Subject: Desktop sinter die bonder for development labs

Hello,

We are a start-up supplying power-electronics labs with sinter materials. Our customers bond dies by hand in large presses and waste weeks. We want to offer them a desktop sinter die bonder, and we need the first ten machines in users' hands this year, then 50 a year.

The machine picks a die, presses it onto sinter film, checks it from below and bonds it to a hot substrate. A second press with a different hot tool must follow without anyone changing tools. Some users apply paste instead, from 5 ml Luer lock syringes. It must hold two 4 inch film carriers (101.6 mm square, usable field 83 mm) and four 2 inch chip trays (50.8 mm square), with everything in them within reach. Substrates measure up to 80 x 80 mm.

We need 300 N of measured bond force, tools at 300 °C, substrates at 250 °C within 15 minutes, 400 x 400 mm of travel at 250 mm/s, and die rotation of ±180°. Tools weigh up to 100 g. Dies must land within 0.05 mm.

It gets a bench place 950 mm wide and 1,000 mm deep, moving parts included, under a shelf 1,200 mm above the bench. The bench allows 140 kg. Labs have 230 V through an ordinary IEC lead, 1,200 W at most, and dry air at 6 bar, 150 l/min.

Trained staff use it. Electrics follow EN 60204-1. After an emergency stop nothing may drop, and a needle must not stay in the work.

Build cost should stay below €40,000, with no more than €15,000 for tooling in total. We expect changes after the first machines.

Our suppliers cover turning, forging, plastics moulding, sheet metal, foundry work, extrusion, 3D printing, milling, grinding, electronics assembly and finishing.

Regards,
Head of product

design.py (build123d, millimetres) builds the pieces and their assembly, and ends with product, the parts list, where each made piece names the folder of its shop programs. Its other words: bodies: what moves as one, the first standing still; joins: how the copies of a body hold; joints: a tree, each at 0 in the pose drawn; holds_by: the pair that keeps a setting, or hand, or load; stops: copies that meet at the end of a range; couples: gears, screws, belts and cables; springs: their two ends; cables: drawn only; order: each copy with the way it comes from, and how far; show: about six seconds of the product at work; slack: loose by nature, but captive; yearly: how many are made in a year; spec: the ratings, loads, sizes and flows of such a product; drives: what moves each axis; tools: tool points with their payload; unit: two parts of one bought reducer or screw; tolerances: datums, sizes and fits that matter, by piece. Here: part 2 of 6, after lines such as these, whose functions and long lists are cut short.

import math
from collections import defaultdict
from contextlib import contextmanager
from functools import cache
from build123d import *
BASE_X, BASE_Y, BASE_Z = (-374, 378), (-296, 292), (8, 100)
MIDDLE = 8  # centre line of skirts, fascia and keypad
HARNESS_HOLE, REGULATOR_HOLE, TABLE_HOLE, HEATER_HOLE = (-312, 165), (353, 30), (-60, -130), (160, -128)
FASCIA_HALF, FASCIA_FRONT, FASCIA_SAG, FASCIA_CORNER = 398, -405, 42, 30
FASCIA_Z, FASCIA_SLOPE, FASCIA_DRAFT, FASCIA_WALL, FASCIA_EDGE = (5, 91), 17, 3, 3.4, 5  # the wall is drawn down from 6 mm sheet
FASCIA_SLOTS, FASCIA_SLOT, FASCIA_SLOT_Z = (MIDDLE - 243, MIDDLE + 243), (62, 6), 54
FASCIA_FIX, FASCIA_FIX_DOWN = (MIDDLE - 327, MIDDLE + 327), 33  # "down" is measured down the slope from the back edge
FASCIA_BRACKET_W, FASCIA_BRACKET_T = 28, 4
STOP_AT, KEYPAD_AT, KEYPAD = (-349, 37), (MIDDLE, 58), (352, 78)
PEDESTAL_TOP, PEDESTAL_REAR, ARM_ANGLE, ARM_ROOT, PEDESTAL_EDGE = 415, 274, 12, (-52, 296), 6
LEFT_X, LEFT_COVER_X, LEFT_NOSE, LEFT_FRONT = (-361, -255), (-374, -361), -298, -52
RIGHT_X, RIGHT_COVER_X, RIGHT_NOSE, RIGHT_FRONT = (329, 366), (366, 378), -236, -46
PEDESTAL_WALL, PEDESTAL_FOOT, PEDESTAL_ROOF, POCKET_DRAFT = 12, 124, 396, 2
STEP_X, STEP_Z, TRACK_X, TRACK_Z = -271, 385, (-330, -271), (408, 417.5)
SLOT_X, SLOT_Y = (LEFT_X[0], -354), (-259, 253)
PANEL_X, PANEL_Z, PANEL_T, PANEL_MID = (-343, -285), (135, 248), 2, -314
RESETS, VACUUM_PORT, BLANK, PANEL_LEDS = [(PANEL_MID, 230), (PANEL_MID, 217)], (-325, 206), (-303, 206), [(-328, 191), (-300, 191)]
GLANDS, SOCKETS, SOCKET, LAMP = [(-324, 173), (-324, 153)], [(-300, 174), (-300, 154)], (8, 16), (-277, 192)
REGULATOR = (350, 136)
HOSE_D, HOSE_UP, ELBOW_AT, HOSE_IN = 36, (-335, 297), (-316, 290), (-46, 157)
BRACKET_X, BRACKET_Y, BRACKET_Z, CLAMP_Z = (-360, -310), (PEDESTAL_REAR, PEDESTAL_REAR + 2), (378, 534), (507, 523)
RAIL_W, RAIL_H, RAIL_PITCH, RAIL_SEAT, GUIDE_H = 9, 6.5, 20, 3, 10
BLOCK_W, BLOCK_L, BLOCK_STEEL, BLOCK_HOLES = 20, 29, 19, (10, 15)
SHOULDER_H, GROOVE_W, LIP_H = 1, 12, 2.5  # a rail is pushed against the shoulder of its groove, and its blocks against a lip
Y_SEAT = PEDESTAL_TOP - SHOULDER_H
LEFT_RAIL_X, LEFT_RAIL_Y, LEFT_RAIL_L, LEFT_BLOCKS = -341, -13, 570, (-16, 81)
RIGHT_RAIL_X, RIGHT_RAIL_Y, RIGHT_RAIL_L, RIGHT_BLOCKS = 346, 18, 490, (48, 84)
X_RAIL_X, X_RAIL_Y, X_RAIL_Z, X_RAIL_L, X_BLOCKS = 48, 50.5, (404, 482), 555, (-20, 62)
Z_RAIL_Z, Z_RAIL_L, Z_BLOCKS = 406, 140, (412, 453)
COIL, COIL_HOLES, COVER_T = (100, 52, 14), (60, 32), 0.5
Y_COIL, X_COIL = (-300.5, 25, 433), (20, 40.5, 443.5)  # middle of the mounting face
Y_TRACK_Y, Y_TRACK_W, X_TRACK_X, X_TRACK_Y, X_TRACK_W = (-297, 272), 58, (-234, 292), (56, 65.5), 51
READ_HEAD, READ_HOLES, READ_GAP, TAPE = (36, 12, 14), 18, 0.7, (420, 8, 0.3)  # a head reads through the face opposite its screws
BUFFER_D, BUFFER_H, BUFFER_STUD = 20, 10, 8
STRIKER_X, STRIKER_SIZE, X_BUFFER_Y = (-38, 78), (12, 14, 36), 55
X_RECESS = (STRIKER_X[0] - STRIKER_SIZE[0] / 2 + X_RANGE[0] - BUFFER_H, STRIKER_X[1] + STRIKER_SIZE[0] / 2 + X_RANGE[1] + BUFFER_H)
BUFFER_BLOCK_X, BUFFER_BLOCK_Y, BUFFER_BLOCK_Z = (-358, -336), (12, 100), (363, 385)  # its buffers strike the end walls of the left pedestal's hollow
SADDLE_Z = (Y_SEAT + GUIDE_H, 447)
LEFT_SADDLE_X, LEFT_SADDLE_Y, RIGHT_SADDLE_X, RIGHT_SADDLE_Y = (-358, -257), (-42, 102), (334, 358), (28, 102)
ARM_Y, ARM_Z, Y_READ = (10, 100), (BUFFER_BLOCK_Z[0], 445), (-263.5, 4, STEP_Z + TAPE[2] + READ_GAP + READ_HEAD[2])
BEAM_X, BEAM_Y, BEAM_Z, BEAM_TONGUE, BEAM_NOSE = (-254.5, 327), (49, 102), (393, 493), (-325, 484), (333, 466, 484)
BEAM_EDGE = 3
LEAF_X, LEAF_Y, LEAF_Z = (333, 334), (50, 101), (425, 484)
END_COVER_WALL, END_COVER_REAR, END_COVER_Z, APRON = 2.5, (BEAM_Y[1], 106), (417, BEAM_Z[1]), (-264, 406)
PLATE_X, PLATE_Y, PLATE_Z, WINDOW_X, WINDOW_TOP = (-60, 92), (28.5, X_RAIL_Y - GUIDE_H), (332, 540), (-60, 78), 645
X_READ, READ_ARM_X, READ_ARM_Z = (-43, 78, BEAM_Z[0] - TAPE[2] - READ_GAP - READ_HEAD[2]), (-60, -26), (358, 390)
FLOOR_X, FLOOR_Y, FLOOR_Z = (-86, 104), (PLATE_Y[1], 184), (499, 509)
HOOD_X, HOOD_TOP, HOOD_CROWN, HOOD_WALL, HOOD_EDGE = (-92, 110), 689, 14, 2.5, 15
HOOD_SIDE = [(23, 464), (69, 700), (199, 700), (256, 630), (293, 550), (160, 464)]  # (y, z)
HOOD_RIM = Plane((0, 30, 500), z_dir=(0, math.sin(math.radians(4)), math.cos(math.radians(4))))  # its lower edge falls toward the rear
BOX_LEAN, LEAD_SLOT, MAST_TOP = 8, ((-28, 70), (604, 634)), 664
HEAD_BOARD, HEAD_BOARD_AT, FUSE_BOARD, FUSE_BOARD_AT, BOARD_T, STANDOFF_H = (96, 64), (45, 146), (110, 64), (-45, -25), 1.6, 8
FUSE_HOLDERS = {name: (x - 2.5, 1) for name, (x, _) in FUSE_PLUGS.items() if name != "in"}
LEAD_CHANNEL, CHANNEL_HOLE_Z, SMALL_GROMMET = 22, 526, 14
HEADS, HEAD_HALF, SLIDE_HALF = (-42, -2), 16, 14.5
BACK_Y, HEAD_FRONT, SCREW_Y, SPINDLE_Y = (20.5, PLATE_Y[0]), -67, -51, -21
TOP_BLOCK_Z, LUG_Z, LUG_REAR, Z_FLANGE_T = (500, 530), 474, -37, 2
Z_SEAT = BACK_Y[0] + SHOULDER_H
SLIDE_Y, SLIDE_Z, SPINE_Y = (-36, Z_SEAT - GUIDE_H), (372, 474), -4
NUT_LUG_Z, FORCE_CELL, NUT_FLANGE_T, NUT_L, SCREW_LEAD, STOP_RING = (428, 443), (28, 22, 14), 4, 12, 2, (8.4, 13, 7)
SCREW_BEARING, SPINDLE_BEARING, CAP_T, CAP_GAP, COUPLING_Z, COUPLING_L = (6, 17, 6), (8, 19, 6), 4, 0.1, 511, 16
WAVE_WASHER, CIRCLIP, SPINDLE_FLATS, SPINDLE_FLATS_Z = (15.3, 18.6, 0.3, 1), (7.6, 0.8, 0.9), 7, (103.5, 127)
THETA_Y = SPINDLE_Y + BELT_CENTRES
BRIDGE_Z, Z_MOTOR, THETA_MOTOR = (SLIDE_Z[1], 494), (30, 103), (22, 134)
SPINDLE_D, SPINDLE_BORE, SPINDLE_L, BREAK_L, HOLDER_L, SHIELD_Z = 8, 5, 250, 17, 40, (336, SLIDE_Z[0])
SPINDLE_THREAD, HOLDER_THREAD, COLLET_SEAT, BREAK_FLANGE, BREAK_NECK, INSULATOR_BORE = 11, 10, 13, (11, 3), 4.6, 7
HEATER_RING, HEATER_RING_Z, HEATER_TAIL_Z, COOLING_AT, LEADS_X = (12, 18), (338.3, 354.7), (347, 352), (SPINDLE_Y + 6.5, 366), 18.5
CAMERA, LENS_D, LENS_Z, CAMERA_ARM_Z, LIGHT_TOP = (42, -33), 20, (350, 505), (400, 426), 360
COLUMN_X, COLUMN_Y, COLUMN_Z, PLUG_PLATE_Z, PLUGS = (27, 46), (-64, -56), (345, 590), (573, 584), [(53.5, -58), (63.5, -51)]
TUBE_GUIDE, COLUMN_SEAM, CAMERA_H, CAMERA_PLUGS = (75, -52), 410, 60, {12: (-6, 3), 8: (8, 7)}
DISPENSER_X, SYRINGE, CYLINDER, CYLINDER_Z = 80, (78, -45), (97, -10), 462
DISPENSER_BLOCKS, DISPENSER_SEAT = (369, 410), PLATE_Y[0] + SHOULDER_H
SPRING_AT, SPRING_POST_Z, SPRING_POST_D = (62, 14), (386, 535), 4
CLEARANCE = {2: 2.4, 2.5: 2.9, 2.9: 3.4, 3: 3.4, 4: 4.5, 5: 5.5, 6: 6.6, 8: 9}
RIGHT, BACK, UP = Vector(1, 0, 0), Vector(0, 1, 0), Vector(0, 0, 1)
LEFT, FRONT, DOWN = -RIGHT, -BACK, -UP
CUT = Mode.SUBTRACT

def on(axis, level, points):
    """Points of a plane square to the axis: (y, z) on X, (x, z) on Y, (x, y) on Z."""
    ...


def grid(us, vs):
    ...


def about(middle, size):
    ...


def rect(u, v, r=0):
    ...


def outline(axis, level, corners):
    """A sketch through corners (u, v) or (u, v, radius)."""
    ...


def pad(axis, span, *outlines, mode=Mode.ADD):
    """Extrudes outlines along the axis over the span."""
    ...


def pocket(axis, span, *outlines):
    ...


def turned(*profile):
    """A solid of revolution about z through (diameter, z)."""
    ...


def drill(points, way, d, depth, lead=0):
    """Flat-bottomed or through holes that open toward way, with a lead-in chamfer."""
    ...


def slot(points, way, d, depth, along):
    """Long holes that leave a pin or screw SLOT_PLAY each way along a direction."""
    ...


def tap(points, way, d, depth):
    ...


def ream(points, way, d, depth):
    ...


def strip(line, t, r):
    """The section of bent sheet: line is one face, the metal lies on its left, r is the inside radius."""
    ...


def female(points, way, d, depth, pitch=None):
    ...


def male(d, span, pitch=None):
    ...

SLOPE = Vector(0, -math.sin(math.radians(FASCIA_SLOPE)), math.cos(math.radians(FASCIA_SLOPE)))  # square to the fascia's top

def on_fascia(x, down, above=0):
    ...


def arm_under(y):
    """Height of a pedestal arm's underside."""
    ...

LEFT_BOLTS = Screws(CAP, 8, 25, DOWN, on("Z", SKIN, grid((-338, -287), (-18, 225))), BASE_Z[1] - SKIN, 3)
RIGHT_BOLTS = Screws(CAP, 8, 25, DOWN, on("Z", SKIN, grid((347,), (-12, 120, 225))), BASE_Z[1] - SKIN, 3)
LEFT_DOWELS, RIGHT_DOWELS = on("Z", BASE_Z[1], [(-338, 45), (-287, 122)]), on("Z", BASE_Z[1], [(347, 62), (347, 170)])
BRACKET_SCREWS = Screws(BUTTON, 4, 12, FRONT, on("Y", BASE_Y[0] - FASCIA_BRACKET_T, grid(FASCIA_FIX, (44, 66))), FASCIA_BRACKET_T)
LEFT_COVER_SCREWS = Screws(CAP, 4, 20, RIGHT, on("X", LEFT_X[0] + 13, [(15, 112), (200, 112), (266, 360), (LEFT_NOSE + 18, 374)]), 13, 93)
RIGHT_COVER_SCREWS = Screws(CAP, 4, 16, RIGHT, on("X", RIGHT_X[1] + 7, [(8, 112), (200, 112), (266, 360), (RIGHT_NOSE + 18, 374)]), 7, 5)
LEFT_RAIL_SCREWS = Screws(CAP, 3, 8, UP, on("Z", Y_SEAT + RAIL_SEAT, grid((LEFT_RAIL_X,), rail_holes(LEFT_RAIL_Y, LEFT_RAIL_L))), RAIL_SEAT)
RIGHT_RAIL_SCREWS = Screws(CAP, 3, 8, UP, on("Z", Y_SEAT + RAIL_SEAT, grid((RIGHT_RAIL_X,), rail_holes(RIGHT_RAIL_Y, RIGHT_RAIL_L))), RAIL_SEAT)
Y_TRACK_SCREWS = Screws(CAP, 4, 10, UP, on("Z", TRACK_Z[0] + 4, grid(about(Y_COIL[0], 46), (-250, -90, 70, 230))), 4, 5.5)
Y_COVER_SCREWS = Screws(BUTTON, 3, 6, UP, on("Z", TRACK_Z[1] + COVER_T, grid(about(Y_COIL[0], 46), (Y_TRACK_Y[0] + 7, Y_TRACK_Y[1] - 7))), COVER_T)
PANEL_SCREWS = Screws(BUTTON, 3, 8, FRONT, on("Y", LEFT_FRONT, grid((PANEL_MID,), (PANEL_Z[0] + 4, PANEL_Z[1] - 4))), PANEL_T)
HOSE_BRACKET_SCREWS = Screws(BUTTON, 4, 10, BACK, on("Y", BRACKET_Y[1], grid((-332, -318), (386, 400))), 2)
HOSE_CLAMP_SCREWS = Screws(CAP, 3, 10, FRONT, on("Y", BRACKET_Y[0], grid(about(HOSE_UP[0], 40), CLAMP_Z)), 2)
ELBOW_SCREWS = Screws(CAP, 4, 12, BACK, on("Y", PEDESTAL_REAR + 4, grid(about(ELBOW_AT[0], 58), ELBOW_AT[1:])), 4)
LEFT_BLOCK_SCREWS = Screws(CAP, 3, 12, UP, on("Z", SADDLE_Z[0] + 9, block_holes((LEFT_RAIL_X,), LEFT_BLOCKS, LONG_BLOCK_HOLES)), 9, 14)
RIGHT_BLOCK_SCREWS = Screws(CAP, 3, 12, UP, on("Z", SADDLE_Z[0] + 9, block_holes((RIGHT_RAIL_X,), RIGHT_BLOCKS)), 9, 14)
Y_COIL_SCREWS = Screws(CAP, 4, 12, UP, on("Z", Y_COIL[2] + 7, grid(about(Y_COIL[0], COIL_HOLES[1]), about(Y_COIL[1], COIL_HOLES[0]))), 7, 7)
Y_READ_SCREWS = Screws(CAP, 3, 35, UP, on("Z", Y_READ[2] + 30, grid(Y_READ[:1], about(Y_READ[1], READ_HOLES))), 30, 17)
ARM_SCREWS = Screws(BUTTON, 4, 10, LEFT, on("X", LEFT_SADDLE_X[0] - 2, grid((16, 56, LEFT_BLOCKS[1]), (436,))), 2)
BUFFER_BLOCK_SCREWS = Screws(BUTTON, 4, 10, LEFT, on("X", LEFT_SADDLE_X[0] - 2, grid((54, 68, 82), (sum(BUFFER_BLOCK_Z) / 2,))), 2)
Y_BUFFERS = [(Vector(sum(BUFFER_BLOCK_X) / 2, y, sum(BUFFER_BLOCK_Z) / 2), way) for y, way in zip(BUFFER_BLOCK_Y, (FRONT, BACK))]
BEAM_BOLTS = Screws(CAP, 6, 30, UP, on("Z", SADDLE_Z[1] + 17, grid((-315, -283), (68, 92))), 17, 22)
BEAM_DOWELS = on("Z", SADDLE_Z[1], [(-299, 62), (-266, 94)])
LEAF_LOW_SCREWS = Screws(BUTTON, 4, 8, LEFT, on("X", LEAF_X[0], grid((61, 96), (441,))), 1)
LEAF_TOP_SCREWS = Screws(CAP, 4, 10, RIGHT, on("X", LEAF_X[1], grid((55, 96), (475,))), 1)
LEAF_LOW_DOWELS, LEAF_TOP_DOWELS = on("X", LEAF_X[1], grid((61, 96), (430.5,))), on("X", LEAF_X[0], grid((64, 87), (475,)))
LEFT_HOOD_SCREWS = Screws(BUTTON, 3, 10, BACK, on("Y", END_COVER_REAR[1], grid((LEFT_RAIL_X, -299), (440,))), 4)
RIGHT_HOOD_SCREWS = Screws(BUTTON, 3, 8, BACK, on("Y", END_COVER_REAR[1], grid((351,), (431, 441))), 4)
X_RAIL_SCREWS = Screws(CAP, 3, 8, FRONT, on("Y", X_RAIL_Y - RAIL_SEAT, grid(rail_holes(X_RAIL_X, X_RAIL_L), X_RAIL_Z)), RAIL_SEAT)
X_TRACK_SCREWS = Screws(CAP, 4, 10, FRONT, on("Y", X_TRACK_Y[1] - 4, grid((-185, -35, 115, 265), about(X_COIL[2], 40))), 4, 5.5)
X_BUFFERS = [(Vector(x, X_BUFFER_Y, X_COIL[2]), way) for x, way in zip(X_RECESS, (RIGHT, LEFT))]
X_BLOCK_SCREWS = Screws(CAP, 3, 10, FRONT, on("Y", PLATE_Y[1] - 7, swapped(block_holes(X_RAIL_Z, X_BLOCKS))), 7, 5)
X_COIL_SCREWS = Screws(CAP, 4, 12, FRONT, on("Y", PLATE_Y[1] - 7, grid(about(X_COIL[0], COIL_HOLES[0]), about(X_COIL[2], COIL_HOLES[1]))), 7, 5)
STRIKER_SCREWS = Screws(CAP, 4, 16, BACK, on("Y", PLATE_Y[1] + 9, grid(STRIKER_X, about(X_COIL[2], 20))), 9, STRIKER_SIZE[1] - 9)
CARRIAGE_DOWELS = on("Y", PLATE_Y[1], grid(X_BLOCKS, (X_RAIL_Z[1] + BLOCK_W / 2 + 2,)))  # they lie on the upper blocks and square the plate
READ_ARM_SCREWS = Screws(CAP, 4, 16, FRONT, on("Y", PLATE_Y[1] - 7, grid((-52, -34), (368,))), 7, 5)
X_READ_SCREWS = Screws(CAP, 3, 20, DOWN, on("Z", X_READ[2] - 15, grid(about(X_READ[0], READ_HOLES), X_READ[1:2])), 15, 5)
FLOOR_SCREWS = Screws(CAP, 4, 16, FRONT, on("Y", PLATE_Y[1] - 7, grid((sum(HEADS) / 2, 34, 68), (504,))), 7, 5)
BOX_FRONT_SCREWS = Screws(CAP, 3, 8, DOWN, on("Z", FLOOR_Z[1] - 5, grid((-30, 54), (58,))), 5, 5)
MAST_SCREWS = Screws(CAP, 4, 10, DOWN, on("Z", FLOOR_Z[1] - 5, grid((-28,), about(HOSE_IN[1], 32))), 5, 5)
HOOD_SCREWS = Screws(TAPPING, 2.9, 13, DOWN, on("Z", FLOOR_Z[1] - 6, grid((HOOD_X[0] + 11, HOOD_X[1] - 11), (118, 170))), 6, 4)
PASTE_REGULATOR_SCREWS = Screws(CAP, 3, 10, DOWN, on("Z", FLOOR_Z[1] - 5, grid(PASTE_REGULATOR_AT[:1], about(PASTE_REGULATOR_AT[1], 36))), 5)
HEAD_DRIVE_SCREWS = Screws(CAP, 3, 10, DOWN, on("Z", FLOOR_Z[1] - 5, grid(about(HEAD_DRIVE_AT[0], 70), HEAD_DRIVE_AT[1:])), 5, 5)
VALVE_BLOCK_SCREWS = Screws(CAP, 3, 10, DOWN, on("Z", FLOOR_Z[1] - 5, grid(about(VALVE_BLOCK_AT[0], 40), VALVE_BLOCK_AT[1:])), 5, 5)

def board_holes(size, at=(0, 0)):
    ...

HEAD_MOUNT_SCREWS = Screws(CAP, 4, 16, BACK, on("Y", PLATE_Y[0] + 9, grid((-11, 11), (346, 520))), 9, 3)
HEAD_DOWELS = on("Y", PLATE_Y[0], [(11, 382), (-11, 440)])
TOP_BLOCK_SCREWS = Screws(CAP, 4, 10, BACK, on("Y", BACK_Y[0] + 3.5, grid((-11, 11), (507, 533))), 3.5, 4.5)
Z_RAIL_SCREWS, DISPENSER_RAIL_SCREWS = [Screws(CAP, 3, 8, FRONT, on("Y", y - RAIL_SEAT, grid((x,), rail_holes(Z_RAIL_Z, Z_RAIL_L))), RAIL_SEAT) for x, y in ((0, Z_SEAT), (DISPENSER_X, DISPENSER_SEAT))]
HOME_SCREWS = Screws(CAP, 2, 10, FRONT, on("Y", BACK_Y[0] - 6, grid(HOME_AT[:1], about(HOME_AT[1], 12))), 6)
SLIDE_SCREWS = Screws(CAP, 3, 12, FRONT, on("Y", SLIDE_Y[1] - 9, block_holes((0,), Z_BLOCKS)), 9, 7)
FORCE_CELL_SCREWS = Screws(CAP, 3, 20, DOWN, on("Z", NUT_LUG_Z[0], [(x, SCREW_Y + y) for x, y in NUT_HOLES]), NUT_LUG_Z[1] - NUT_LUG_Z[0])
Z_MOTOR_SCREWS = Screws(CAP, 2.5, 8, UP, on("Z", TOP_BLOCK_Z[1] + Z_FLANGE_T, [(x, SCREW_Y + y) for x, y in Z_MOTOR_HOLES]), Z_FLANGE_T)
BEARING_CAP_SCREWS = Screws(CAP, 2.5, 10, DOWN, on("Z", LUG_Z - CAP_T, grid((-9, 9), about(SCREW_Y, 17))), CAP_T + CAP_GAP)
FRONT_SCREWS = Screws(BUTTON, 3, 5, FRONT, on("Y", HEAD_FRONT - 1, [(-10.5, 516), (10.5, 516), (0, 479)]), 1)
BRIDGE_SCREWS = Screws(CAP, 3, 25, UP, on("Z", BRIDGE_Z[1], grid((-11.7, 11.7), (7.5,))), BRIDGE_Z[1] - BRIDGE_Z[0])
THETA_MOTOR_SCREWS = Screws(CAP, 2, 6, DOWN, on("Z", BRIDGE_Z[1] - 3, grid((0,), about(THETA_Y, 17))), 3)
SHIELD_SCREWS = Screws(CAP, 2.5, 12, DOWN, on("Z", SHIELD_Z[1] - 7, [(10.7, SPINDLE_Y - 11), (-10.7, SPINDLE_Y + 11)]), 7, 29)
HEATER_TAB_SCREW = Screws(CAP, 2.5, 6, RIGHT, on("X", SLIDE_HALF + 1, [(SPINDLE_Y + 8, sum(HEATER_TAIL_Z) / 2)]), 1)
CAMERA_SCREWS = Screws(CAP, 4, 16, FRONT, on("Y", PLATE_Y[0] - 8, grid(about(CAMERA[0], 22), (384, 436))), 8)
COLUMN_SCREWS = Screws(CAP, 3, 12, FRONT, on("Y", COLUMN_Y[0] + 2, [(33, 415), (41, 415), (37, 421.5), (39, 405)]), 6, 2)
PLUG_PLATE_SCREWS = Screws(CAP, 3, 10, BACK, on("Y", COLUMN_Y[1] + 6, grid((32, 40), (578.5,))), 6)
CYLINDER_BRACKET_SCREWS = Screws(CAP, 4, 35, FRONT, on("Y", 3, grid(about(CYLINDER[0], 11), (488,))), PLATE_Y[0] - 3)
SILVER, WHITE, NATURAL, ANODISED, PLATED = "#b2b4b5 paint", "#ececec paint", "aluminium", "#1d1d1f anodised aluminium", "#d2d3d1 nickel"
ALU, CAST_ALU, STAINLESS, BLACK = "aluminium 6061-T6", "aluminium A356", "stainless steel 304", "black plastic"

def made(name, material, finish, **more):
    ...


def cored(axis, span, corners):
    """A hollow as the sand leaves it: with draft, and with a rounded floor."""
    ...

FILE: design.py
def fascia_body(inset, spare=0):
    """The fascia as a solid, smaller by inset, and longer by spare below and behind."""
    low, back = FASCIA_Z[0] - spare, BASE_Y[0] + 30 + spare
    grow = spare * math.tan(math.radians(FASCIA_DRAFT)) - inset
    (x0, x1), radius = about(MIDDLE, 2 * (FASCIA_HALF + grow)), (FASCIA_HALF ** 2 + FASCIA_SAG ** 2) / (2 * FASCIA_SAG)
    with BuildSketch(Plane.XY.offset(low)) as plan:
        with Locations((MIDDLE, FASCIA_FRONT + radius)):
            Circle(radius + grow)
        Polygon((x0, FASCIA_FRONT - 20), (x1, FASCIA_FRONT - 20), (x1, back), (x0, back), align=None, mode=Mode.INTERSECT)
        fillet(plan.vertices().sort_by(Axis.Y)[:2], FASCIA_CORNER + grow)
    with BuildPart() as body:
        add(Solid.extrude_taper(plan.sketch.face(), UP * (125 + spare), FASCIA_DRAFT))
        split(bisect_by=Plane(on_fascia(0, 0, -inset), z_dir=SLOPE), keep=Keep.BOTTOM)
        top = max(body.faces().filter_by(GeomType.PLANE), key=lambda f: f.normal_at().dot(SLOPE))
        fillet(top.edges().sort_by(Axis.Y)[:-1], FASCIA_EDGE - inset)
    return body.part


@made("Fascia", "ABS", SILVER)
def make_fascia():
    outside, inside = fascia_body(0), fascia_body(FASCIA_WALL, 5)
    with BuildPart() as fascia:
        add(outside)
        add(inside, mode=CUT)
        split(bisect_by=Plane((0, BASE_Y[0] - 0.5, 0), z_dir=FRONT))
        pocket("Y", (FASCIA_FRONT, -355), *[rect(about(x, FASCIA_SLOT[0]), about(FASCIA_SLOT_Z, FASCIA_SLOT[1]), 1.5) for x in FASCIA_SLOTS])
        for at, d in ((STOP_AT, 22.3), (KEYPAD_AT, 14), *(((x, FASCIA_FIX_DOWN), CLEARANCE[4]) for x in FASCIA_FIX)):
            drill([on_fascia(*at)], SLOPE, d, FASCIA_WALL)
    return fascia.part


@made("Fascia bracket", "mild steel S235", "zinc steel")
def make_fascia_bracket():  # takes the blow on the stop button
    t, under = FASCIA_BRACKET_T, [on_fascia(0, down, -FASCIA_WALL) for down in (FASCIA_WALL * math.tan(math.radians(FASCIA_SLOPE)), FASCIA_FIX_DOWN + 10)]
    with BuildPart() as bracket:
        pad("X", about(0, FASCIA_BRACKET_W), strip([(BASE_Y[0], 36), *[(p.Y, p.Z) for p in under]], t, t))
        drill([Vector(0, p.Y, p.Z) for p in BRACKET_SCREWS.seats[:2]], FRONT, CLEARANCE[4], t)
        drill([on_fascia(0, FASCIA_FIX_DOWN, -FASCIA_WALL)], SLOPE, 4, t)
    return bracket.part


# ======================================================================== pedestals
def pedestal_side(nose, front):
    """(y, z) outline of a pedestal: column and overhanging arm."""
    return [(PEDESTAL_REAR, BASE_Z[1]), (PEDESTAL_REAR, PEDESTAL_TOP), (nose, PEDESTAL_TOP), (nose, arm_under(nose), 12), (front, arm_under(front), 35), (front, BASE_Z[1])]


def pedestal_room(nose, front, roof=PEDESTAL_ROOF, r=12):
    """(y, z) outline of the hollow in a pedestal"""
    rear, wall = PEDESTAL_REAR - 16, front + PEDESTAL_WALL
    return [(rear, PEDESTAL_FOOT, r), (rear, roof, r), (nose, roof, r), (nose, arm_under(nose) + PEDESTAL_WALL, r), (wall, arm_under(wall) + PEDESTAL_WALL, 40), (wall, PEDESTAL_FOOT, r)]


def is_front_edge(p):
    return BASE_Z[1] + 1 < p.Z < PEDESTAL_TOP - 1 and p.Y < PEDESTAL_REAR - 1


def pedestal_slab(x, nose, front, rounded):
    """The side outline extruded over x, with the front edges of the face x[rounded] rounded."""
    with BuildPart() as slab:
        pad("X", x, pedestal_side(nose, front))
        edges = slab.faces().sort_by(Axis.X)[-rounded].edges()
        fillet([e for e in edges if is_front_edge(e.center())], PEDESTAL_EDGE)
    return slab.part


def rail_groove(middle, side):
    """Across a rail's groove, whose shoulder is on the given side."""
    shoulder = middle + side * RAIL_W / 2
    return sorted((shoulder, shoulder - side * GROOVE_W))


def left_cavity():
    return [cored("X", (LEFT_X[0] - 4, STEP_X - 12), pedestal_room(LEFT_NOSE + 36, LEFT_FRONT)),
            cored("X", (STEP_X - 14, LEFT_X[1] - 11), rect((-31, 249), (PEDESTAL_FOOT + 9, STEP_Z - 12), 10))]


def right_cavity():
    return [cored("X", (RIGHT_X[1] + 4, RIGHT_X[0] + 10), pedestal_room(RIGHT_NOSE + 34, RIGHT_FRONT, PEDESTAL_ROOF + 4))]


@made("Left pedestal", CAST_ALU, SILVER)
def make_left_pedestal():
    slab, length = pedestal_slab(LEFT_X, LEFT_NOSE, LEFT_FRONT, 1), (LEFT_NOSE, PEDESTAL_REAR)
    with BuildPart() as pedestal:
        add(slab)
        add(left_cavity(), mode=CUT)
        pocket("Y", length, rect(TRACK_X, (TRACK_Z[0], PEDESTAL_TOP)), rect((STEP_X, LEFT_X[1]), (STEP_Z, PEDESTAL_TOP)), rect(rail_groove(LEFT_RAIL_X, 1), (Y_SEAT, PEDESTAL_TOP)))
        pocket("X", SLOT_X, rect(SLOT_Y, (PEDESTAL_ROOF - 14, PEDESTAL_TOP + 8), 6))  # way of the cable arm
        pocket("Y", (LEFT_FRONT, LEFT_FRONT + PANEL_T), rect((PANEL_X[0] - 0.3, PANEL_X[1] + 0.3), (PANEL_Z[0] - 0.3, PANEL_Z[1] + 0.3), 5))
        pocket("Y", (LEFT_FRONT, LEFT_FRONT + 17), rect((PANEL_X[0] + 6, PANEL_X[1] - 6), (PANEL_Z[0] + 8, PANEL_Z[1] - 8), 6))
        drill(on("Y", LEFT_FRONT, [LAMP]), FRONT, 8, 23)
        drill(on("Y", PEDESTAL_REAR, [ELBOW_AT]), BACK, 25, 20)
        drill(on("Z", BASE_Z[1], [HARNESS_HOLE]), DOWN, 36, 29)
        drill(on("Z", BASE_Z[1], [HARNESS_HOLE]), DOWN, 44, 3)
        ream(LEFT_DOWELS, DOWN, 8, 13)
        LEFT_COVER_SCREWS.clear()
        for screws in (LEFT_BOLTS, LEFT_RAIL_SCREWS, Y_TRACK_SCREWS, PANEL_SCREWS, HOSE_BRACKET_SCREWS, ELBOW_SCREWS):
            screws.tap()
    return pedestal.part


@made("Right pedestal", CAST_ALU, SILVER)
def make_right_pedestal():
    slab = pedestal_slab(RIGHT_X, RIGHT_NOSE, RIGHT_FRONT, 0)
    with BuildPart() as pedestal:
        add(slab)
        add(right_cavity(), mode=CUT)
        pocket("Y", (RIGHT_NOSE, PEDESTAL_REAR), rect(rail_groove(RIGHT_RAIL_X, -1), (Y_SEAT, PEDESTAL_TOP)))
        drill(on("Y", RIGHT_FRONT, [REGULATOR]), FRONT, 12, 15)
        drill(on("Z", BASE_Z[1], [REGULATOR_HOLE]), DOWN, 14, 27)
        ream(RIGHT_DOWELS, DOWN, 8, 13)
        for screws in (RIGHT_BOLTS, RIGHT_RAIL_SCREWS, RIGHT_COVER_SCREWS):
            screws.tap()
    return pedestal.part


@made("Left side cover", ALU, SILVER)
def make_left_side_cover():
    slab = pedestal_slab(LEFT_COVER_X, LEFT_NOSE, LEFT_FRONT, 0)
    with BuildPart() as cover:
        add(slab)
        pocket("X", (LEFT_COVER_X[0] + 5, LEFT_COVER_X[1]), pedestal_room(LEFT_NOSE + 36, LEFT_FRONT))
        LEFT_COVER_SCREWS.tap()
    return cover.part


@made("Right side cover", ALU, SILVER)
def make_right_side_cover():
    slab = pedestal_slab(RIGHT_COVER_X, RIGHT_NOSE, RIGHT_FRONT, 1)
    with BuildPart() as cover:
        add(slab)
        pocket("X", (RIGHT_COVER_X[0], RIGHT_COVER_X[1] - 5), pedestal_room(RIGHT_NOSE + 34, RIGHT_FRONT, PEDESTAL_ROOF + 4))
        RIGHT_COVER_SCREWS.clear()
    return cover.part


@made("Connector panel", STAINLESS, SILVER)
def make_connector_panel():
    y = (LEFT_FRONT, LEFT_FRONT + PANEL_T)
    with BuildPart() as panel:
        pad("Y", y, rect(PANEL_X, PANEL_Z, 5))
        for points, d in ((RESETS + [VACUUM_PORT], 6.2), ([BLANK], 8), (PANEL_LEDS, 3.2), (GLANDS, 12.2)):
            drill(on("Y", y[0], points), FRONT, d, PANEL_T)
        pocket("Y", y, *[rect(about(x, SOCKET[0] - 1), about(z, SOCKET[1] - 1)) for x, z in SOCKETS])
        PANEL_SCREWS.clear()
    return panel.part


@made("Y track cover", STAINLESS, "polished stainless steel")
def make_y_track_cover():
    with BuildPart() as cover:
        pad("X", about(Y_COIL[0], Y_TRACK_W), strip([(Y_TRACK_Y[0] - 0.5, TRACK_Z[0] + 0.5), (Y_TRACK_Y[0] - 0.5, TRACK_Z[1]), (Y_TRACK_Y[1], TRACK_Z[1])], COVER_T, 0.5))
        Y_COVER_SCREWS.only(lambda p: p.Y < 0).clear()
        slot(Y_COVER_SCREWS.only(lambda p: p.Y > 0).seats, UP, CLEARANCE[3], COVER_T, BACK)
    return cover.part


@made("Hose bracket", STAINLESS, "brushed stainless steel")
def make_hose_bracket():
    (x0, x1), (z0, z1) = BRACKET_X, BRACKET_Z
    with BuildPart() as bracket:
        pad("Y", BRACKET_Y, [(x0 + 21, z0, 3), (x1, z0, 3), (x1, z1, 3), (x0, z1, 3), (x0, 464, 10), (x0 + 21, 420, 10)])
        HOSE_BRACKET_SCREWS.clear()
        HOSE_CLAMP_SCREWS.clear()
    return bracket.part


# ======================================================================== gantry
Y_CABLE_Y = 35
Y_CABLE_NOTCH = rect(about(LEFT_SADDLE_X[0], 10), about(Y_CABLE_Y, 24), 3.5)  # the flat cable runs up behind its arm


@made("Left saddle", ALU, NATURAL)
def make_left_saddle():
    z = (SADDLE_Z[0] - LIP_H, SADDLE_Z[1])
    with BuildPart() as saddle:
        pad("Z", z, rect(LEFT_SADDLE_X, LEFT_SADDLE_Y, 2))
        pocket("Y", LEFT_SADDLE_Y, rect((LEFT_RAIL_X - BLOCK_W / 2, LEFT_SADDLE_X[1]), (z[0], SADDLE_Z[0])))  # leaves the lip for the blocks
        pocket("Y", LEFT_SADDLE_Y, rect(about(Y_COIL[0], COIL[1] + 3), (SADDLE_Z[0], Y_COIL[2])))
        for screws in (LEFT_BLOCK_SCREWS, Y_COIL_SCREWS, Y_READ_SCREWS):
            screws.clear()
        BEAM_BOLTS.tap(14)
        drill(BEAM_DOWELS, UP, 5, 23)
        drill(on("Z", SADDLE_Z[1], [Y_COIL[:2]]), UP, 10, 14)  # the coil's lead
        drill(on("Z", SADDLE_Z[1], [Y_READ[:2]]), UP, 5.5, 23)  # the read head's lead
        pocket("Z", z, Y_CABLE_NOTCH)
        ARM_SCREWS.tap()
        LEFT_HOOD_SCREWS.tap()
    return saddle.part


@made("Read head spacer", ALU, NATURAL)
def make_read_head_spacer():
    height = SADDLE_Z[0] - Y_READ[2]
    with BuildPart() as spacer:
        pad("Z", (0, height), rect(about(0, READ_HEAD[0]), about(0, READ_HEAD[1]), 1))
        drill(on("Z", height, grid(about(0, READ_HOLES), (0,))), UP, CLEARANCE[3], height)
        drill([(0, 0, height)], UP, 5.5, height)
    return spacer.part


@made("Cable arm", STAINLESS, "stainless steel")
def make_cable_arm():
    x = (LEFT_SADDLE_X[0] - 2, LEFT_SADDLE_X[0])
    with BuildPart() as arm:
        pad("X", x, rect(ARM_Y, ARM_Z, 3))
        pocket("X", x, *[rect(about(y, 3), (BUFFER_BLOCK_Z[1] + 1, BUFFER_BLOCK_Z[1] + 8), 1) for y in about(Y_CABLE_Y, 26)])  # for a cable tie
        ARM_SCREWS.clear()
        BUFFER_BLOCK_SCREWS.clear()
    return arm.part


@made("Buffer block", ALU, NATURAL)
def make_buffer_block():
    with BuildPart() as block:
        pad("Z", BUFFER_BLOCK_Z, rect(BUFFER_BLOCK_X, BUFFER_BLOCK_Y))
        pocket("Z", BUFFER_BLOCK_Z, Y_CABLE_NOTCH)
        for at, way in Y_BUFFERS:
            tap([at], way, 4, BUFFER_STUD + 1.5)
        BUFFER_BLOCK_SCREWS.tap()
    return block.part


@made("Right saddle", ALU, NATURAL)
def make_right_saddle():
    with BuildPart() as saddle:
        pad("Z", SADDLE_Z, rect(RIGHT_SADDLE_X, RIGHT_SADDLE_Y, 2))
        RIGHT_BLOCK_SCREWS.clear()
        LEAF_LOW_SCREWS.tap()
        ream(LEAF_LOW_DOWELS, LEFT, 4, 8.5)
        RIGHT_HOOD_SCREWS.tap()
    return saddle.part


@made("Leaf plate", "stainless spring steel 301", "stainless steel")
def make_leaf_plate():  # takes up errors between the two Y rails
    with BuildPart() as leaf:
        pad("X", LEAF_X, rect(LEAF_Y, LEAF_Z, 3))
        LEAF_LOW_SCREWS.clear()
        LEAF_TOP_SCREWS.clear()
        drill(on("X", LEAF_X[1], [(p.Y, p.Z) for p in LEAF_LOW_DOWELS + LEAF_TOP_DOWELS]), RIGHT, 4, 1)  # dowels carry the twist of the bond force
    return leaf.part


@made("Beam", ALU, WHITE)
def make_beam():  # solid behind the track, so that the bond force does not twist it
    (x0, x1), (z0, z1), (tongue, tongue_top), (nose, nose_low, nose_top) = BEAM_X, BEAM_Z, BEAM_TONGUE, BEAM_NOSE
    with BuildPart() as beam:
        pad("Y", BEAM_Y, [(x0, z0), (x1, z0), (x1, nose_low - 14, 10), (nose, nose_low), (nose, nose_top), (x1, nose_top), (x1, z1), (x0, z1),
                          (x0, tongue_top), (tongue, tongue_top), (tongue, SADDLE_Z[1]), (x0, SADDLE_Z[1])])
        fillet(beam.edges().group_by(Axis.Z)[-1].sort_by(Axis.Y)[0], BEAM_EDGE)
        rail = (X_RAIL_X - X_RAIL_L / 2 - 4, x1 + 4)
        pocket("Y", (BEAM_Y[0], X_RAIL_Y), *[rect((rail[0], nose + 6), (z - RAIL_W / 2, z + RAIL_W / 2 + 2), 3) for z in X_RAIL_Z])  # each rail bears on its lower shoulder
        pocket("Y", (BEAM_Y[0], X_TRACK_Y[1]), rect(X_RECESS, about(X_COIL[2], COIL[1] + 3), 8))
        for (at, way), end in zip(X_BUFFERS, BEAM_X):  # tapped through from the beam's ends
            drill([at], way, 4, abs(end - at.X))
        BEAM_BOLTS.clear()
        drill([p + UP * (tongue_top - p.Z) for p in BEAM_DOWELS], UP, 5, tongue_top - SADDLE_Z[1])
        ream(LEAF_TOP_DOWELS, RIGHT, 4, 8.5)
        for screws in (X_RAIL_SCREWS, X_TRACK_SCREWS, LEAF_TOP_SCREWS):
            screws.tap()
    return beam.part


@made("X track cover", STAINLESS, "brushed stainless steel")
def make_x_track_cover():
    with BuildPart() as cover:
        pad("Y", (X_TRACK_Y[0] - COVER_T, X_TRACK_Y[0]), rect(X_TRACK_X, about(X_COIL[2], X_TRACK_W), 6))
    return cover.part


def left_end_body(inset):
    x0, x1, front, top = LEFT_COVER_X[0] + inset, LEFT_X[1] - inset, -48 + inset, END_COVER_Z[1] - inset
    rear, low = END_COVER_REAR[0 if inset else 1], APRON[1] - 10 - inset
    with BuildPart() as body:
        with BuildSketch(Plane.YZ.offset(x0)) as side:
            with BuildLine():
                Polyline((front, 452 - inset), (front, low), (rear, low), (rear, top), (52, top))
                TangentArc((52, top), (front, 452 - inset), tangent=(-1, 0))
            make_face()
            fillet([v for v in side.vertices() if v.Y > 440 and not front + 1 < v.X < rear - 1], 8 - inset)
        extrude(amount=x1 - x0, dir=RIGHT)
        fillet(body.faces().sort_by(Axis.X)[0].edges().sort_by(Axis.Z)[1:], 6 - inset)
    return body.part


def seam(outside, groove_floor, band):
    """A shallow groove round a cover, where the band meets its skin."""
    return (outside & band) - groove_floor


@made("Left end cover", "PA12", WHITE)
def make_left_end_cover():
    outside, inside = left_end_body(0), left_end_body(END_COVER_WALL)
    groove = seam(outside, left_end_body(0.6), Solid.make_box(0.8, 148, 100, Plane((LEFT_X[0] - 0.4, -50, 400))))
    with BuildPart() as cover:
        add(outside)
        add([inside, groove], mode=CUT)
        split(bisect_by=Plane.XY.offset(APRON[1]))
        pocket("X", (LEFT_X[1] - 4, LEFT_X[1]), rect((BEAM_Y[0] - 0.5, BEAM_Y[1]), (APRON[1], BEAM_TONGUE[1] + 1)))
        pocket("X", (LEFT_X[1] - 4, LEFT_X[1] - 1.5), rect((LEFT_SADDLE_Y[0] - 1, BEAM_Y[0]), (APRON[1], SADDLE_Z[1] + 1)))
        pocket("Y", (-50, 110), [(LEFT_COVER_X[0], APRON[1]), (LEFT_COVER_X[0], END_COVER_Z[0]), (LEFT_RAIL_X - 7, END_COVER_Z[0]), (LEFT_RAIL_X - 7, 423), (LEFT_RAIL_X + 7, 423),
                                 (LEFT_RAIL_X + 7, 420.5), (APRON[0], 420.5), APRON])
        LEFT_HOOD_SCREWS.clear()
    return cover.part


def right_end_body(inset):
    x0, x1, top = RIGHT_X[0] + inset, RIGHT_COVER_X[1] - inset, END_COVER_Z[1] - inset
    front, rear, low = 8 + inset, END_COVER_REAR[0 if inset > 1 else 1], END_COVER_Z[0] - 10 - inset
    with BuildPart() as body:
        pad("Y", (front, rear), [(x0, low), (x1, low), (x1, 438 - inset / 3, 12 - inset), (345 - inset / 2, top, 8 - inset), (x0, top, 5 - inset)])
        fillet(body.faces().sort_by(Axis.Y)[0].edges().sort_by(Axis.Z)[1:], 4.5 - inset)
    return body.part


@made("Right end cover", "PA12", WHITE)
def make_right_end_cover():
    outside, inside = right_end_body(0), right_end_body(END_COVER_WALL)
    groove = seam(outside, right_end_body(0.8), Solid.make_box(70, 100, 1.2, Plane((320, 0, 460.4))))
    with BuildPart() as cover:
        add(outside)
        add([inside, groove], mode=CUT)
        split(bisect_by=Plane.XY.offset(END_COVER_Z[0]))
        pocket("X", (RIGHT_X[0], RIGHT_X[0] + 4), rect((BEAM_Y[0] - 1, BEAM_Y[1]), (END_COVER_Z[0], BEAM_NOSE[2] + 1)))
        pocket("Y", (0, 110), rect(about(RIGHT_RAIL_X, 14), (410, 423)))
        RIGHT_HOOD_SCREWS.clear()
    return cover.part

# ======================================================================== carriage and head box
@made("Carriage plate", ALU, NATURAL)
def make_carriage_plate():
    (x0, x1), (z0, z1), ear = PLATE_X, PLATE_Z, CYLINDER[0] + 10
    with BuildPart() as plate:
        pad("Y", PLATE_Y, [(x0, z0, 2), (x1 + 2, z0, 2), (x1 + 2, 480, 5), (ear, 480, 2), (ear, 497, 2), (WINDOW_X[1], 497, 5), (WINDOW_X[1], z1, 2), (x0, z1, 2)])
        for screws in (X_BLOCK_SCREWS, X_COIL_SCREWS, READ_ARM_SCREWS, FLOOR_SCREWS):
            screws.clear()
        for x in HEADS:
            with Locations((x, 0, 0)):
                HEAD_MOUNT_SCREWS.clear()
                ream(HEAD_DOWELS, FRONT, 5, 7)
        pocket("Y", (PLATE_Y[0], DISPENSER_SEAT), rect(rail_groove(DISPENSER_X, 1), (z0 - 6, Z_RAIL_Z + Z_RAIL_L / 2 + 5), 4))
        for screws in (CAMERA_SCREWS, CYLINDER_BRACKET_SCREWS, STRIKER_SCREWS, DISPENSER_RAIL_SCREWS):
            screws.tap(12)
        drill(CARRIAGE_DOWELS, BACK, 4, 12)
        drill([(SPRING_AT[0], PLATE_Y[0], SPRING_POST_Z[1])], FRONT, 3, 12)
        pocket("Y", (PLATE_Y[1] - 7, PLATE_Y[1]), rect(about(LEAD_CHANNEL, 10), (READ_ARM_Z[1] - 8, CHANNEL_HOLE_Z + 5), 4))  # channel for the coil's and read head's leads
    return plate.part


@made("Striker", ALU, NATURAL)
def make_striker():  # meets the buffer at an end of the beam's recess
    width, depth, height = STRIKER_SIZE
    with BuildPart() as striker:
        pad("Y", (PLATE_Y[1], PLATE_Y[1] + depth), rect(about(0, width), about(X_COIL[2], height), 1))
        with Locations((-STRIKER_X[0], 0, 0)):
            STRIKER_SCREWS.only(lambda p: p.X == STRIKER_X[0]).clear()
    return striker.part


@made("Read head arm", ALU, WHITE)
def make_read_head_arm():
    (z0, z1), y0, y1 = READ_ARM_Z, PLATE_Y[1], 150
    with BuildPart() as arm:
        pad("X", READ_ARM_X, [(y0, z0), (y1, z0, 2), (y1, z1, 2), (y1 - 22, z1), (y1 - 22, X_READ[2], 4), (y0, X_READ[2])])
        X_READ_SCREWS.clear()
        READ_ARM_SCREWS.tap()
    return arm.part


@made("Box floor", ALU, ANODISED)
def make_box_floor():
    with BuildPart() as floor:
        pad("Z", FLOOR_Z, rect(FLOOR_X, FLOOR_Y, 6))
        pocket("Z", (FLOOR_Z[0], FLOOR_Z[0] + 5), rect((0, 85), (128, 164), 8), rect((-72, -40), (110, 174), 8))
        for screws in (BOX_FRONT_SCREWS, MAST_SCREWS, HOOD_SCREWS, HEAD_DRIVE_SCREWS, VALVE_BLOCK_SCREWS, PASTE_REGULATOR_SCREWS):
            screws.clear()
        drill(on("Z", FLOOR_Z[1], board_holes(HEAD_BOARD, HEAD_BOARD_AT)), UP, 3, 10)
        FLOOR_SCREWS.tap()
    return floor.part


BOX_FOOT = (PLATE_Y[1] + 2, FLOOR_Z[1])
BOX_FACE = Vector(0, -math.cos(math.radians(BOX_LEAN)), math.sin(math.radians(BOX_LEAN)))


def box_front_y(z):
    return BOX_FOOT[0] + (z - BOX_FOOT[1]) * math.tan(math.radians(BOX_LEAN))


LEAD_SLOT_AT = Plane((sum(LEAD_SLOT[0]) / 2, box_front_y(sum(LEAD_SLOT[1]) / 2), sum(LEAD_SLOT[1]) / 2), x_dir=RIGHT, z_dir=BOX_FACE)
LEAD_SLOT_SIZE, CHANNEL_HOLE = [b - a for a, b in LEAD_SLOT], Vector(LEAD_CHANNEL, box_front_y(CHANNEL_HOLE_Z), CHANNEL_HOLE_Z)


@made("Box front", STAINLESS, "polished stainless steel")
def make_box_front():
    with BuildPart() as front:
        pad("X", WINDOW_X, strip([(box_front_y(WINDOW_TOP), WINDOW_TOP), BOX_FOOT, (BOX_FOOT[0] + 24, BOX_FOOT[1])], 1.5, 1.5))
        with BuildSketch(LEAD_SLOT_AT):
            RectangleRounded(*LEAD_SLOT_SIZE, 10)
        extrude(amount=-1.5, mode=CUT)
        drill([LEAD_SLOT_AT.from_local_coords((x, -LEAD_SLOT_SIZE[1] / 2 - 7, 0)) for x in (-33, -15, 15, 33)], BOX_FACE, 4, 1.5)  # for the ties that relieve the tools' leads
        drill([CHANNEL_HOLE], BOX_FACE, SMALL_GROMMET, 1.5)
        drill([(x + p.X, box_front_y(p.Z), p.Z) for x in HEADS for p in HEAD_MOUNT_SCREWS.seats if p.Z > FLOOR_Z[1]], BOX_FACE, 8, 1.5)  # a key reaches the heads' screws
        BOX_FRONT_SCREWS.clinch(1.5)
    return front.part


@made("Hose mast", STAINLESS, "stainless steel")
def make_hose_mast():
    with BuildPart() as mast:
        pad("Y", about(HOSE_IN[1], 52), strip([(-38, FLOOR_Z[1]), (-12, FLOOR_Z[1]), (-12, MAST_TOP), (HOSE_IN[0] - 27, MAST_TOP)], 2, 2))
        drill(on("Z", MAST_TOP, [HOSE_IN]), UP, 40.4, 2)
        MAST_SCREWS.clinch(2)
    return mast.part


def hood_body(inset):
    """The head cover as a solid: a faceted side outline, bowed flanks and a crowned top."""
    (x0, x1), middle = (HOOD_X[0] + inset, HOOD_X[1] - inset), sum(HOOD_X) / 2
    low, shoulder = FLOOR_Z[0] - 50, HOOD_TOP - HOOD_CROWN - inset
    side = Face(outline("X", x0 - 20, HOOD_SIDE).wire().offset_2d(-inset, kind=Kind.INTERSECTION)) if inset else outline("X", x0 - 20, HOOD_SIDE)
    with BuildPart() as body:
        with BuildSketch(Plane.XZ):
            with BuildLine():
                ThreePointArc((x0 + 2, low), (x0 - 3, 565), (x0 + 1, shoulder))
                ThreePointArc((x0 + 1, shoulder), (middle, HOOD_TOP - inset), (x1 - 1, shoulder))
                ThreePointArc((x1 - 1, shoulder), (x1 + 3, 565), (x1 - 2, low))
                Line((x1 - 2, low), (x0 + 2, low))
            make_face()
        extrude(amount=320, dir=BACK)
        extrude(side, amount=x1 - x0 + 40, dir=RIGHT, mode=Mode.INTERSECT)
        fillet(body.edges().filter_by(lambda e: e.bounding_box().max.Z > FLOOR_Z[0]), HOOD_EDGE - inset)
    return body.part


HOOD_PLUG = (-68, 602)  # (x, z) of the spare hose entry in the rear face
HOOD_REAR = Vector(0, HOOD_SIDE[3][1] - HOOD_SIDE[4][1], HOOD_SIDE[4][0] - HOOD_SIDE[3][0]).normalized()
HOOD_PLUG_AT = Vector(HOOD_PLUG[0], HOOD_SIDE[4][0] - (HOOD_PLUG[1] - HOOD_SIDE[4][1]) * HOOD_REAR.Z / HOOD_REAR.Y, HOOD_PLUG[1])


@made("Head cover", "PA12", WHITE)
def make_head_cover():
    outside, inside = hood_body(0), hood_body(HOOD_WALL)
    lid = outside.moved(Pos(0, 0, 1.2)) & Solid.extrude(outline("Z", HOOD_TOP - 9, rect(about(sum(HOOD_X) / 2, 118), (92, 188), 8)).face(), UP * 20)
    with BuildPart() as cover:
        add([outside, lid])
        add(inside, mode=CUT)
        split(bisect_by=HOOD_RIM)
        pocket("Y", (20, 70), rect((WINDOW_X[0] - 1, WINDOW_X[1] + 1), (FLOOR_Z[0] - 5, WINDOW_TOP + 1), 2))
        pad("Z", (FLOOR_Z[1], FLOOR_Z[1] + 12), *[rect(about(p.X + math.copysign(3.5, p.X), 16), about(p.Y, 10), 1) for p in HOOD_SCREWS.seats])
        drill(HOOD_SCREWS.mouths, DOWN, 2.3, 12)
        drill(on("Z", HOOD_TOP + 5, [HOSE_IN]), UP, 45, 25)
        drill([HOOD_PLUG_AT + HOOD_REAR], HOOD_REAR, 26, 6)
    return cover.part


def circuit_board(size):
    with BuildPart() as board:
        pad("Z", (0, BOARD_T), rect(about(0, size[0]), about(0, size[1]), 3))
        drill(on("Z", BOARD_T, board_holes(size)), UP, 3.2, BOARD_T)
    return board.part


@made("Head board", "FR4", "green")
def make_head_board():
    return circuit_board(HEAD_BOARD)


@made("Fuse board", "FR4", "green")
def make_fuse_board():
    with BuildPart() as board:
        add(circuit_board(FUSE_BOARD))
        drill(on("Z", BOARD_T, FUSE_HOLDERS.values()), UP, 2.7, BOARD_T)  # for the holders' pegs
    return board.part


# ======================================================================== bond head
@made("Head back", ALU, NATURAL)
def make_head_back():
    with BuildPart() as back:
        pad("Y", BACK_Y, rect((-HEAD_HALF, HEAD_HALF), PLATE_Z, 1))
        pocket("Z", PLATE_Z, rect(rail_groove(0, 1), (BACK_Y[0], Z_SEAT)))
        TOP_BLOCK_SCREWS.clear()
        drill(HEAD_DOWELS[1:], BACK, 5, 8)
        slot(HEAD_DOWELS[:1], BACK, 5.02, 8, HEAD_DOWELS[1] - HEAD_DOWELS[0])  # hole and slot, so that any head fits any carriage
        for screws in (HEAD_MOUNT_SCREWS, Z_RAIL_SCREWS, HOME_SCREWS):
            screws.tap(8)
    return back.part


@made("Top block", ALU, NATURAL)
def make_top_block():
    (z0, z1), (_, seat, width) = TOP_BLOCK_Z, SCREW_BEARING
    with BuildPart() as block:
        pad("X", (-HEAD_HALF, HEAD_HALF), [(HEAD_FRONT, z0), (BACK_Y[0], z0), (BACK_Y[0], PLATE_Z[1]), (-34, PLATE_Z[1]), (-34, z1), (HEAD_FRONT, z1)])
        pad("X", (2 - HEAD_HALF, HEAD_HALF - 2), rect((HEAD_FRONT, LUG_REAR), (LUG_Z + CAP_GAP, z0)))
        drill([(0, SCREW_Y, z1)], UP, 14, z1 - LUG_Z, 0.3)  # the motor's pilot, and room for coupling and lock nut
        drill([(0, SCREW_Y, LUG_Z + CAP_GAP)], DOWN, seat, 2 * width - CAP_GAP, 0.3)  # the bearings stand proud, so that their cap clamps them
        drill([(0, SPINDLE_Y, PLATE_Z[1])], UP, 11, PLATE_Z[1] - z0)
        drill([(0, THETA_Y, PLATE_Z[1])], UP, THETA_MOTOR[0] + 1.5, PLATE_Z[1] - z0)
        drill([(-HEAD_HALF, SCREW_Y, COUPLING_Z + 3)], LEFT, 7, HEAD_HALF)  # reaches the coupling's set screw
        for screws in (Z_MOTOR_SCREWS, TOP_BLOCK_SCREWS, BEARING_CAP_SCREWS, FRONT_SCREWS):
            screws.tap()
    return block.part


@made("Bearing cap", STAINLESS, "stainless steel")
def make_bearing_cap():
    with BuildPart() as cap:
        pad("Z", (LUG_Z - CAP_T, LUG_Z), rect((-SLIDE_HALF, SLIDE_HALF), about(SCREW_Y, 28), 2))
        drill([(0, SCREW_Y, LUG_Z)], UP, 10.5, CAP_T)
        BEARING_CAP_SCREWS.clear()
    return cap.part


@made("Head slide", ALU, NATURAL)
def make_head_slide():
    (front, rear), (z0, z1), (n0, n1), (_, seat, width) = SLIDE_Y, SLIDE_Z, NUT_LUG_Z, SPINDLE_BEARING
    with BuildPart() as slide:
        pad("X", (-SLIDE_HALF, SLIDE_HALF), [(rear, z0), (rear, z1), (front, z1), (front, z1 - 10), (SPINE_Y, z1 - 10, 3), (SPINE_Y, n1, 3), (SCREW_Y - 13, n1),
                                             (SCREW_Y - 13, n0), (SPINE_Y, n0, 3), (SPINE_Y, z0 + 24, 3), (front, z0 + 24), (front, z0)])
        pad("X", (BLOCK_W / 2, SLIDE_HALF), rect((rear, rear + LIP_H), SLIDE_Z))  # squares the slide on its blocks
        drill([(0, SPINDLE_Y, z1)], UP, 15, z1 - z0)
        drill([(0, SPINDLE_Y, z1)], UP, seat, width + WAVE_WASHER[3], 0.3)
        drill([(0, SPINDLE_Y, z0)], DOWN, seat, width, 0.3)
        drill([(0, SCREW_Y, n1)], UP, 14, n1 - n0)
        SLIDE_SCREWS.clear()
        FORCE_CELL_SCREWS.clear()
        BRIDGE_SCREWS.tap()
        SHIELD_SCREWS.tap()
    return slide.part


@made("Motor bridge", ALU, ANODISED)
def make_motor_bridge():
    (z0, z1), w = BRIDGE_Z, SLIDE_HALF
    with BuildPart() as bridge:
        pad("Z", (z1 - 3, z1), rect((-w, w), (THETA_Y - 12.5, SLIDE_Y[1])))
        pad("Z", (z0, z1 - 3), *[rect(x, (THETA_Y - 8, SLIDE_Y[1])) for x in ((-w, -8.8), (8.8, w))])
        drill([(0, THETA_Y, z1)], UP, 10, 3, 0.3)
        drill(BRIDGE_SCREWS.seats, UP, 3.8, z1 - z0)  # wide, so that the bridge is drawn back to tighten the belt
        THETA_MOTOR_SCREWS.clear()
    return bridge.part


@made("Head front", STAINLESS, "#e6e6e6 polished stainless steel")
def make_head_front():
    w, y, flange_top = HEAD_HALF, HEAD_FRONT - 1, TOP_BLOCK_Z[0] - 2
    with BuildPart() as front:
        pad("Z", (SLIDE_Z[0], flange_top), strip([(-w, y + 29), (-w, y), (w, y), (w, y + 29)], 1, 1))
        pad("Y", (y, HEAD_FRONT), rect((2 - w, w - 2), (flange_top, TOP_BLOCK_Z[1] + Z_FLANGE_T)))
        FRONT_SCREWS.clear()
    return front.part


SHIELD_VENTS = grid((SPINDLE_Y - 9.5,), (345, 351.5, 358)) + grid((SPINDLE_Y + 9.5,), (354.5, 361))


@made("Heat shield", ALU, PLATED)
def make_heat_shield():
    z0, z1 = SHIELD_Z
    with BuildPart() as shield:
        pad("Z", SHIELD_Z, rect((-SLIDE_HALF, SLIDE_HALF), about(SPINDLE_Y, 30), 1))
        drill([(0, SPINDLE_Y, z0)], DOWN, 22, z1 - z0)
        drill(on("X", -SLIDE_HALF, SHIELD_VENTS), LEFT, 2.5, SLIDE_HALF)
        pocket("X", (8, SLIDE_HALF), rect(about(SPINDLE_Y, 5), (HEATER_TAIL_Z[0] - 3, z1 + 5), 2.4))  # the heater's tail
        drill(on("X", SLIDE_HALF, [COOLING_AT]), RIGHT, 3, 10)  # cooling air, aimed at the insulator
        HEATER_TAB_SCREW.tap(11)
        SHIELD_SCREWS.clear()
    return shield.part


CIRCLIP_Z = SLIDE_Z[1] - SLIDE_Z[0]


@made("Spindle", STAINLESS, "ground steel", threads=female([(0, 0, 0)], DOWN, 6, SPINDLE_THREAD) + female([(0, 0, SPINDLE_L)], UP, 6, SPINDLE_THREAD))
def make_spindle():
    d, b, top, (floor, _, groove) = SPINDLE_D - 0.005, SPINDLE_BORE, SPINDLE_L, CIRCLIP
    with BuildPart() as spindle:
        add(turned((6, 0), (d - 0.6, 0), (d, 0.3), (d, top - 0.3), (d - 0.6, top), (6, top), (6, top - SPINDLE_THREAD), (b, top - SPINDLE_THREAD), (b, SPINDLE_THREAD), (6, SPINDLE_THREAD)))
        add(Pos(0, 0, CIRCLIP_Z + CIRCLIP[1] - groove) * make_ring(floor, d + 1, groove), mode=CUT)  # DIN 471
        pocket("Y", (-d, d), *[rect((side * SPINDLE_FLATS / 2, side * d), SPINDLE_FLATS_Z) for side in (-1, 1)])  # for the pulley's set screw and a spanner
    return spindle.part


STUD_L, RELIEF_L, BREAK_BORE, BREAK_FLATS, SPIGOT_L = 8, 2, 2.5, 9, 1.5


@made("Heat break", "titanium grade 2", "grey steel", threads=male(6, (RELIEF_L, STUD_L)) + male(6, (-BREAK_L - RELIEF_L, -BREAK_L - STUD_L)))
def make_heat_break():  # a thin hollow tie, which draws the tool holder against the insulator
    (flange, thick), spigot = BREAK_FLANGE, INSULATOR_BORE - 0.1
    stud = [(BREAK_BORE, STUD_L), (4.8, STUD_L), (6, STUD_L - 0.6), (6, RELIEF_L), (BREAK_NECK, RELIEF_L)]
    with BuildPart() as neck:
        add(turned(*stud, (BREAK_NECK, 0), (flange, 0), (flange, -thick), (spigot, -thick), (spigot, -thick - SPIGOT_L), (BREAK_NECK, -thick - SPIGOT_L), *[(d, -BREAK_L - z) for d, z in stud[::-1]]))
        pocket("Y", (-flange, flange), *[rect((side * BREAK_FLATS / 2, side * flange), (-thick, 0)) for side in (-1, 1)])  # spanner flats
    return neck.part


HEATER_SEAT = HEATER_RING[0] - 0.1
HOLDER_SHAPE = [(0, 0), (18.4, 0), (19, 0.3), (19, 15.7), (18.4, 16), (13, 16), (13, 23), (HEATER_SEAT, 23), (HEATER_SEAT, HOLDER_L - 0.3), (HEATER_SEAT - 0.6, HOLDER_L), (0, HOLDER_L)]
COLLET_SLOT, COLLET_SCREW_Z, COLLET_FLAT, HOLDER_FLATS = (10, 3), 8, 2.5, 17


@made("Tool holder", "stainless steel 420", "blackened steel", threads=female([(0, 0, HOLDER_L)], UP, 6, HOLDER_THREAD))
def make_tool_holder():  # it grows with the heat as its collet does
    with BuildPart() as holder:
        add(turned(*HOLDER_SHAPE))
        tap([(0, 0, HOLDER_L)], UP, 6, HOLDER_THREAD)
        ream([(0, 0, 0)], DOWN, 6, COLLET_SEAT)
        drill([(0, 0, 0)], DOWN, 3, HOLDER_L)  # vacuum
        pocket("Y", (-10, 10), rect(about(0, COLLET_SLOT[0]), (0, COLLET_SLOT[1])))  # clocks the collet
        pocket("Y", (-10, 10), *[rect((side * HOLDER_FLATS / 2, side * 10), (0, 16)) for side in (-1, 1)])  # spanner flats
        drill([(0, -9.5, COLLET_SCREW_Z)], FRONT, 3, 9.5)
    return holder.part


# ======================================================================== camera and dispenser
LENS_SCREW_Z = (407, 419)


@made("Camera holder", ALU, ANODISED)
def make_camera_holder():
    with BuildPart() as holder:
        pad("Y", BACK_Y, rect(about(CAMERA[0], 48), (378, 442)))
        pad("Y", (COLUMN_Y[1], BACK_Y[0]), rect(about(CAMERA[0], 28), CAMERA_ARM_Z))
        drill(on("Z", CAMERA_ARM_Z[1], [CAMERA]), UP, LENS_D, 26, 0.5)
        drill(on("X", CAMERA[0] + 14, grid(CAMERA[1:], LENS_SCREW_Z)), RIGHT, 4, 6)
        CAMERA_SCREWS.clear()
        COLUMN_SCREWS.tap()
    return holder.part


@made("Column", ALU, NATURAL)
def make_column():
    with BuildPart() as column:
        pad("Y", COLUMN_Y, rect(COLUMN_X, COLUMN_Z, 1))
        pocket("X", COLUMN_X, rect((COLUMN_Y[0], COLUMN_Y[0] + 0.5), about(COLUMN_SEAM, 1.2)))  # seam
        COLUMN_SCREWS.clear()
        PLUG_PLATE_SCREWS.tap()
    return column.part


@made("Plug plate", ALU, NATURAL)
def make_plug_plate():
    (x0, x1), (y0, y1) = COLUMN_X, COLUMN_Y
    with BuildPart() as plate:
        pad("Z", PLUG_PLATE_Z, [(x0, y1), (x1 + 1.5, y1, 1.5), (x1 + 1.5, y0), (82, y0, 1), (82, -40, 1), (x1 + 4, -40, 1), (x1 + 4, y1 + 6, 3), (x0, y1 + 6)])
        drill(on("Z", PLUG_PLATE_Z[1], PLUGS), UP, 8, 11)
        drill(on("Z", PLUG_PLATE_Z[1], [TUBE_GUIDE]), UP, 7, 11)  # guides the syringe's air tube
        PLUG_PLATE_SCREWS.clear()
    return plate.part


DISPENSER_SLIDE_X = (DISPENSER_X - 12, CYLINDER[0] + 6)
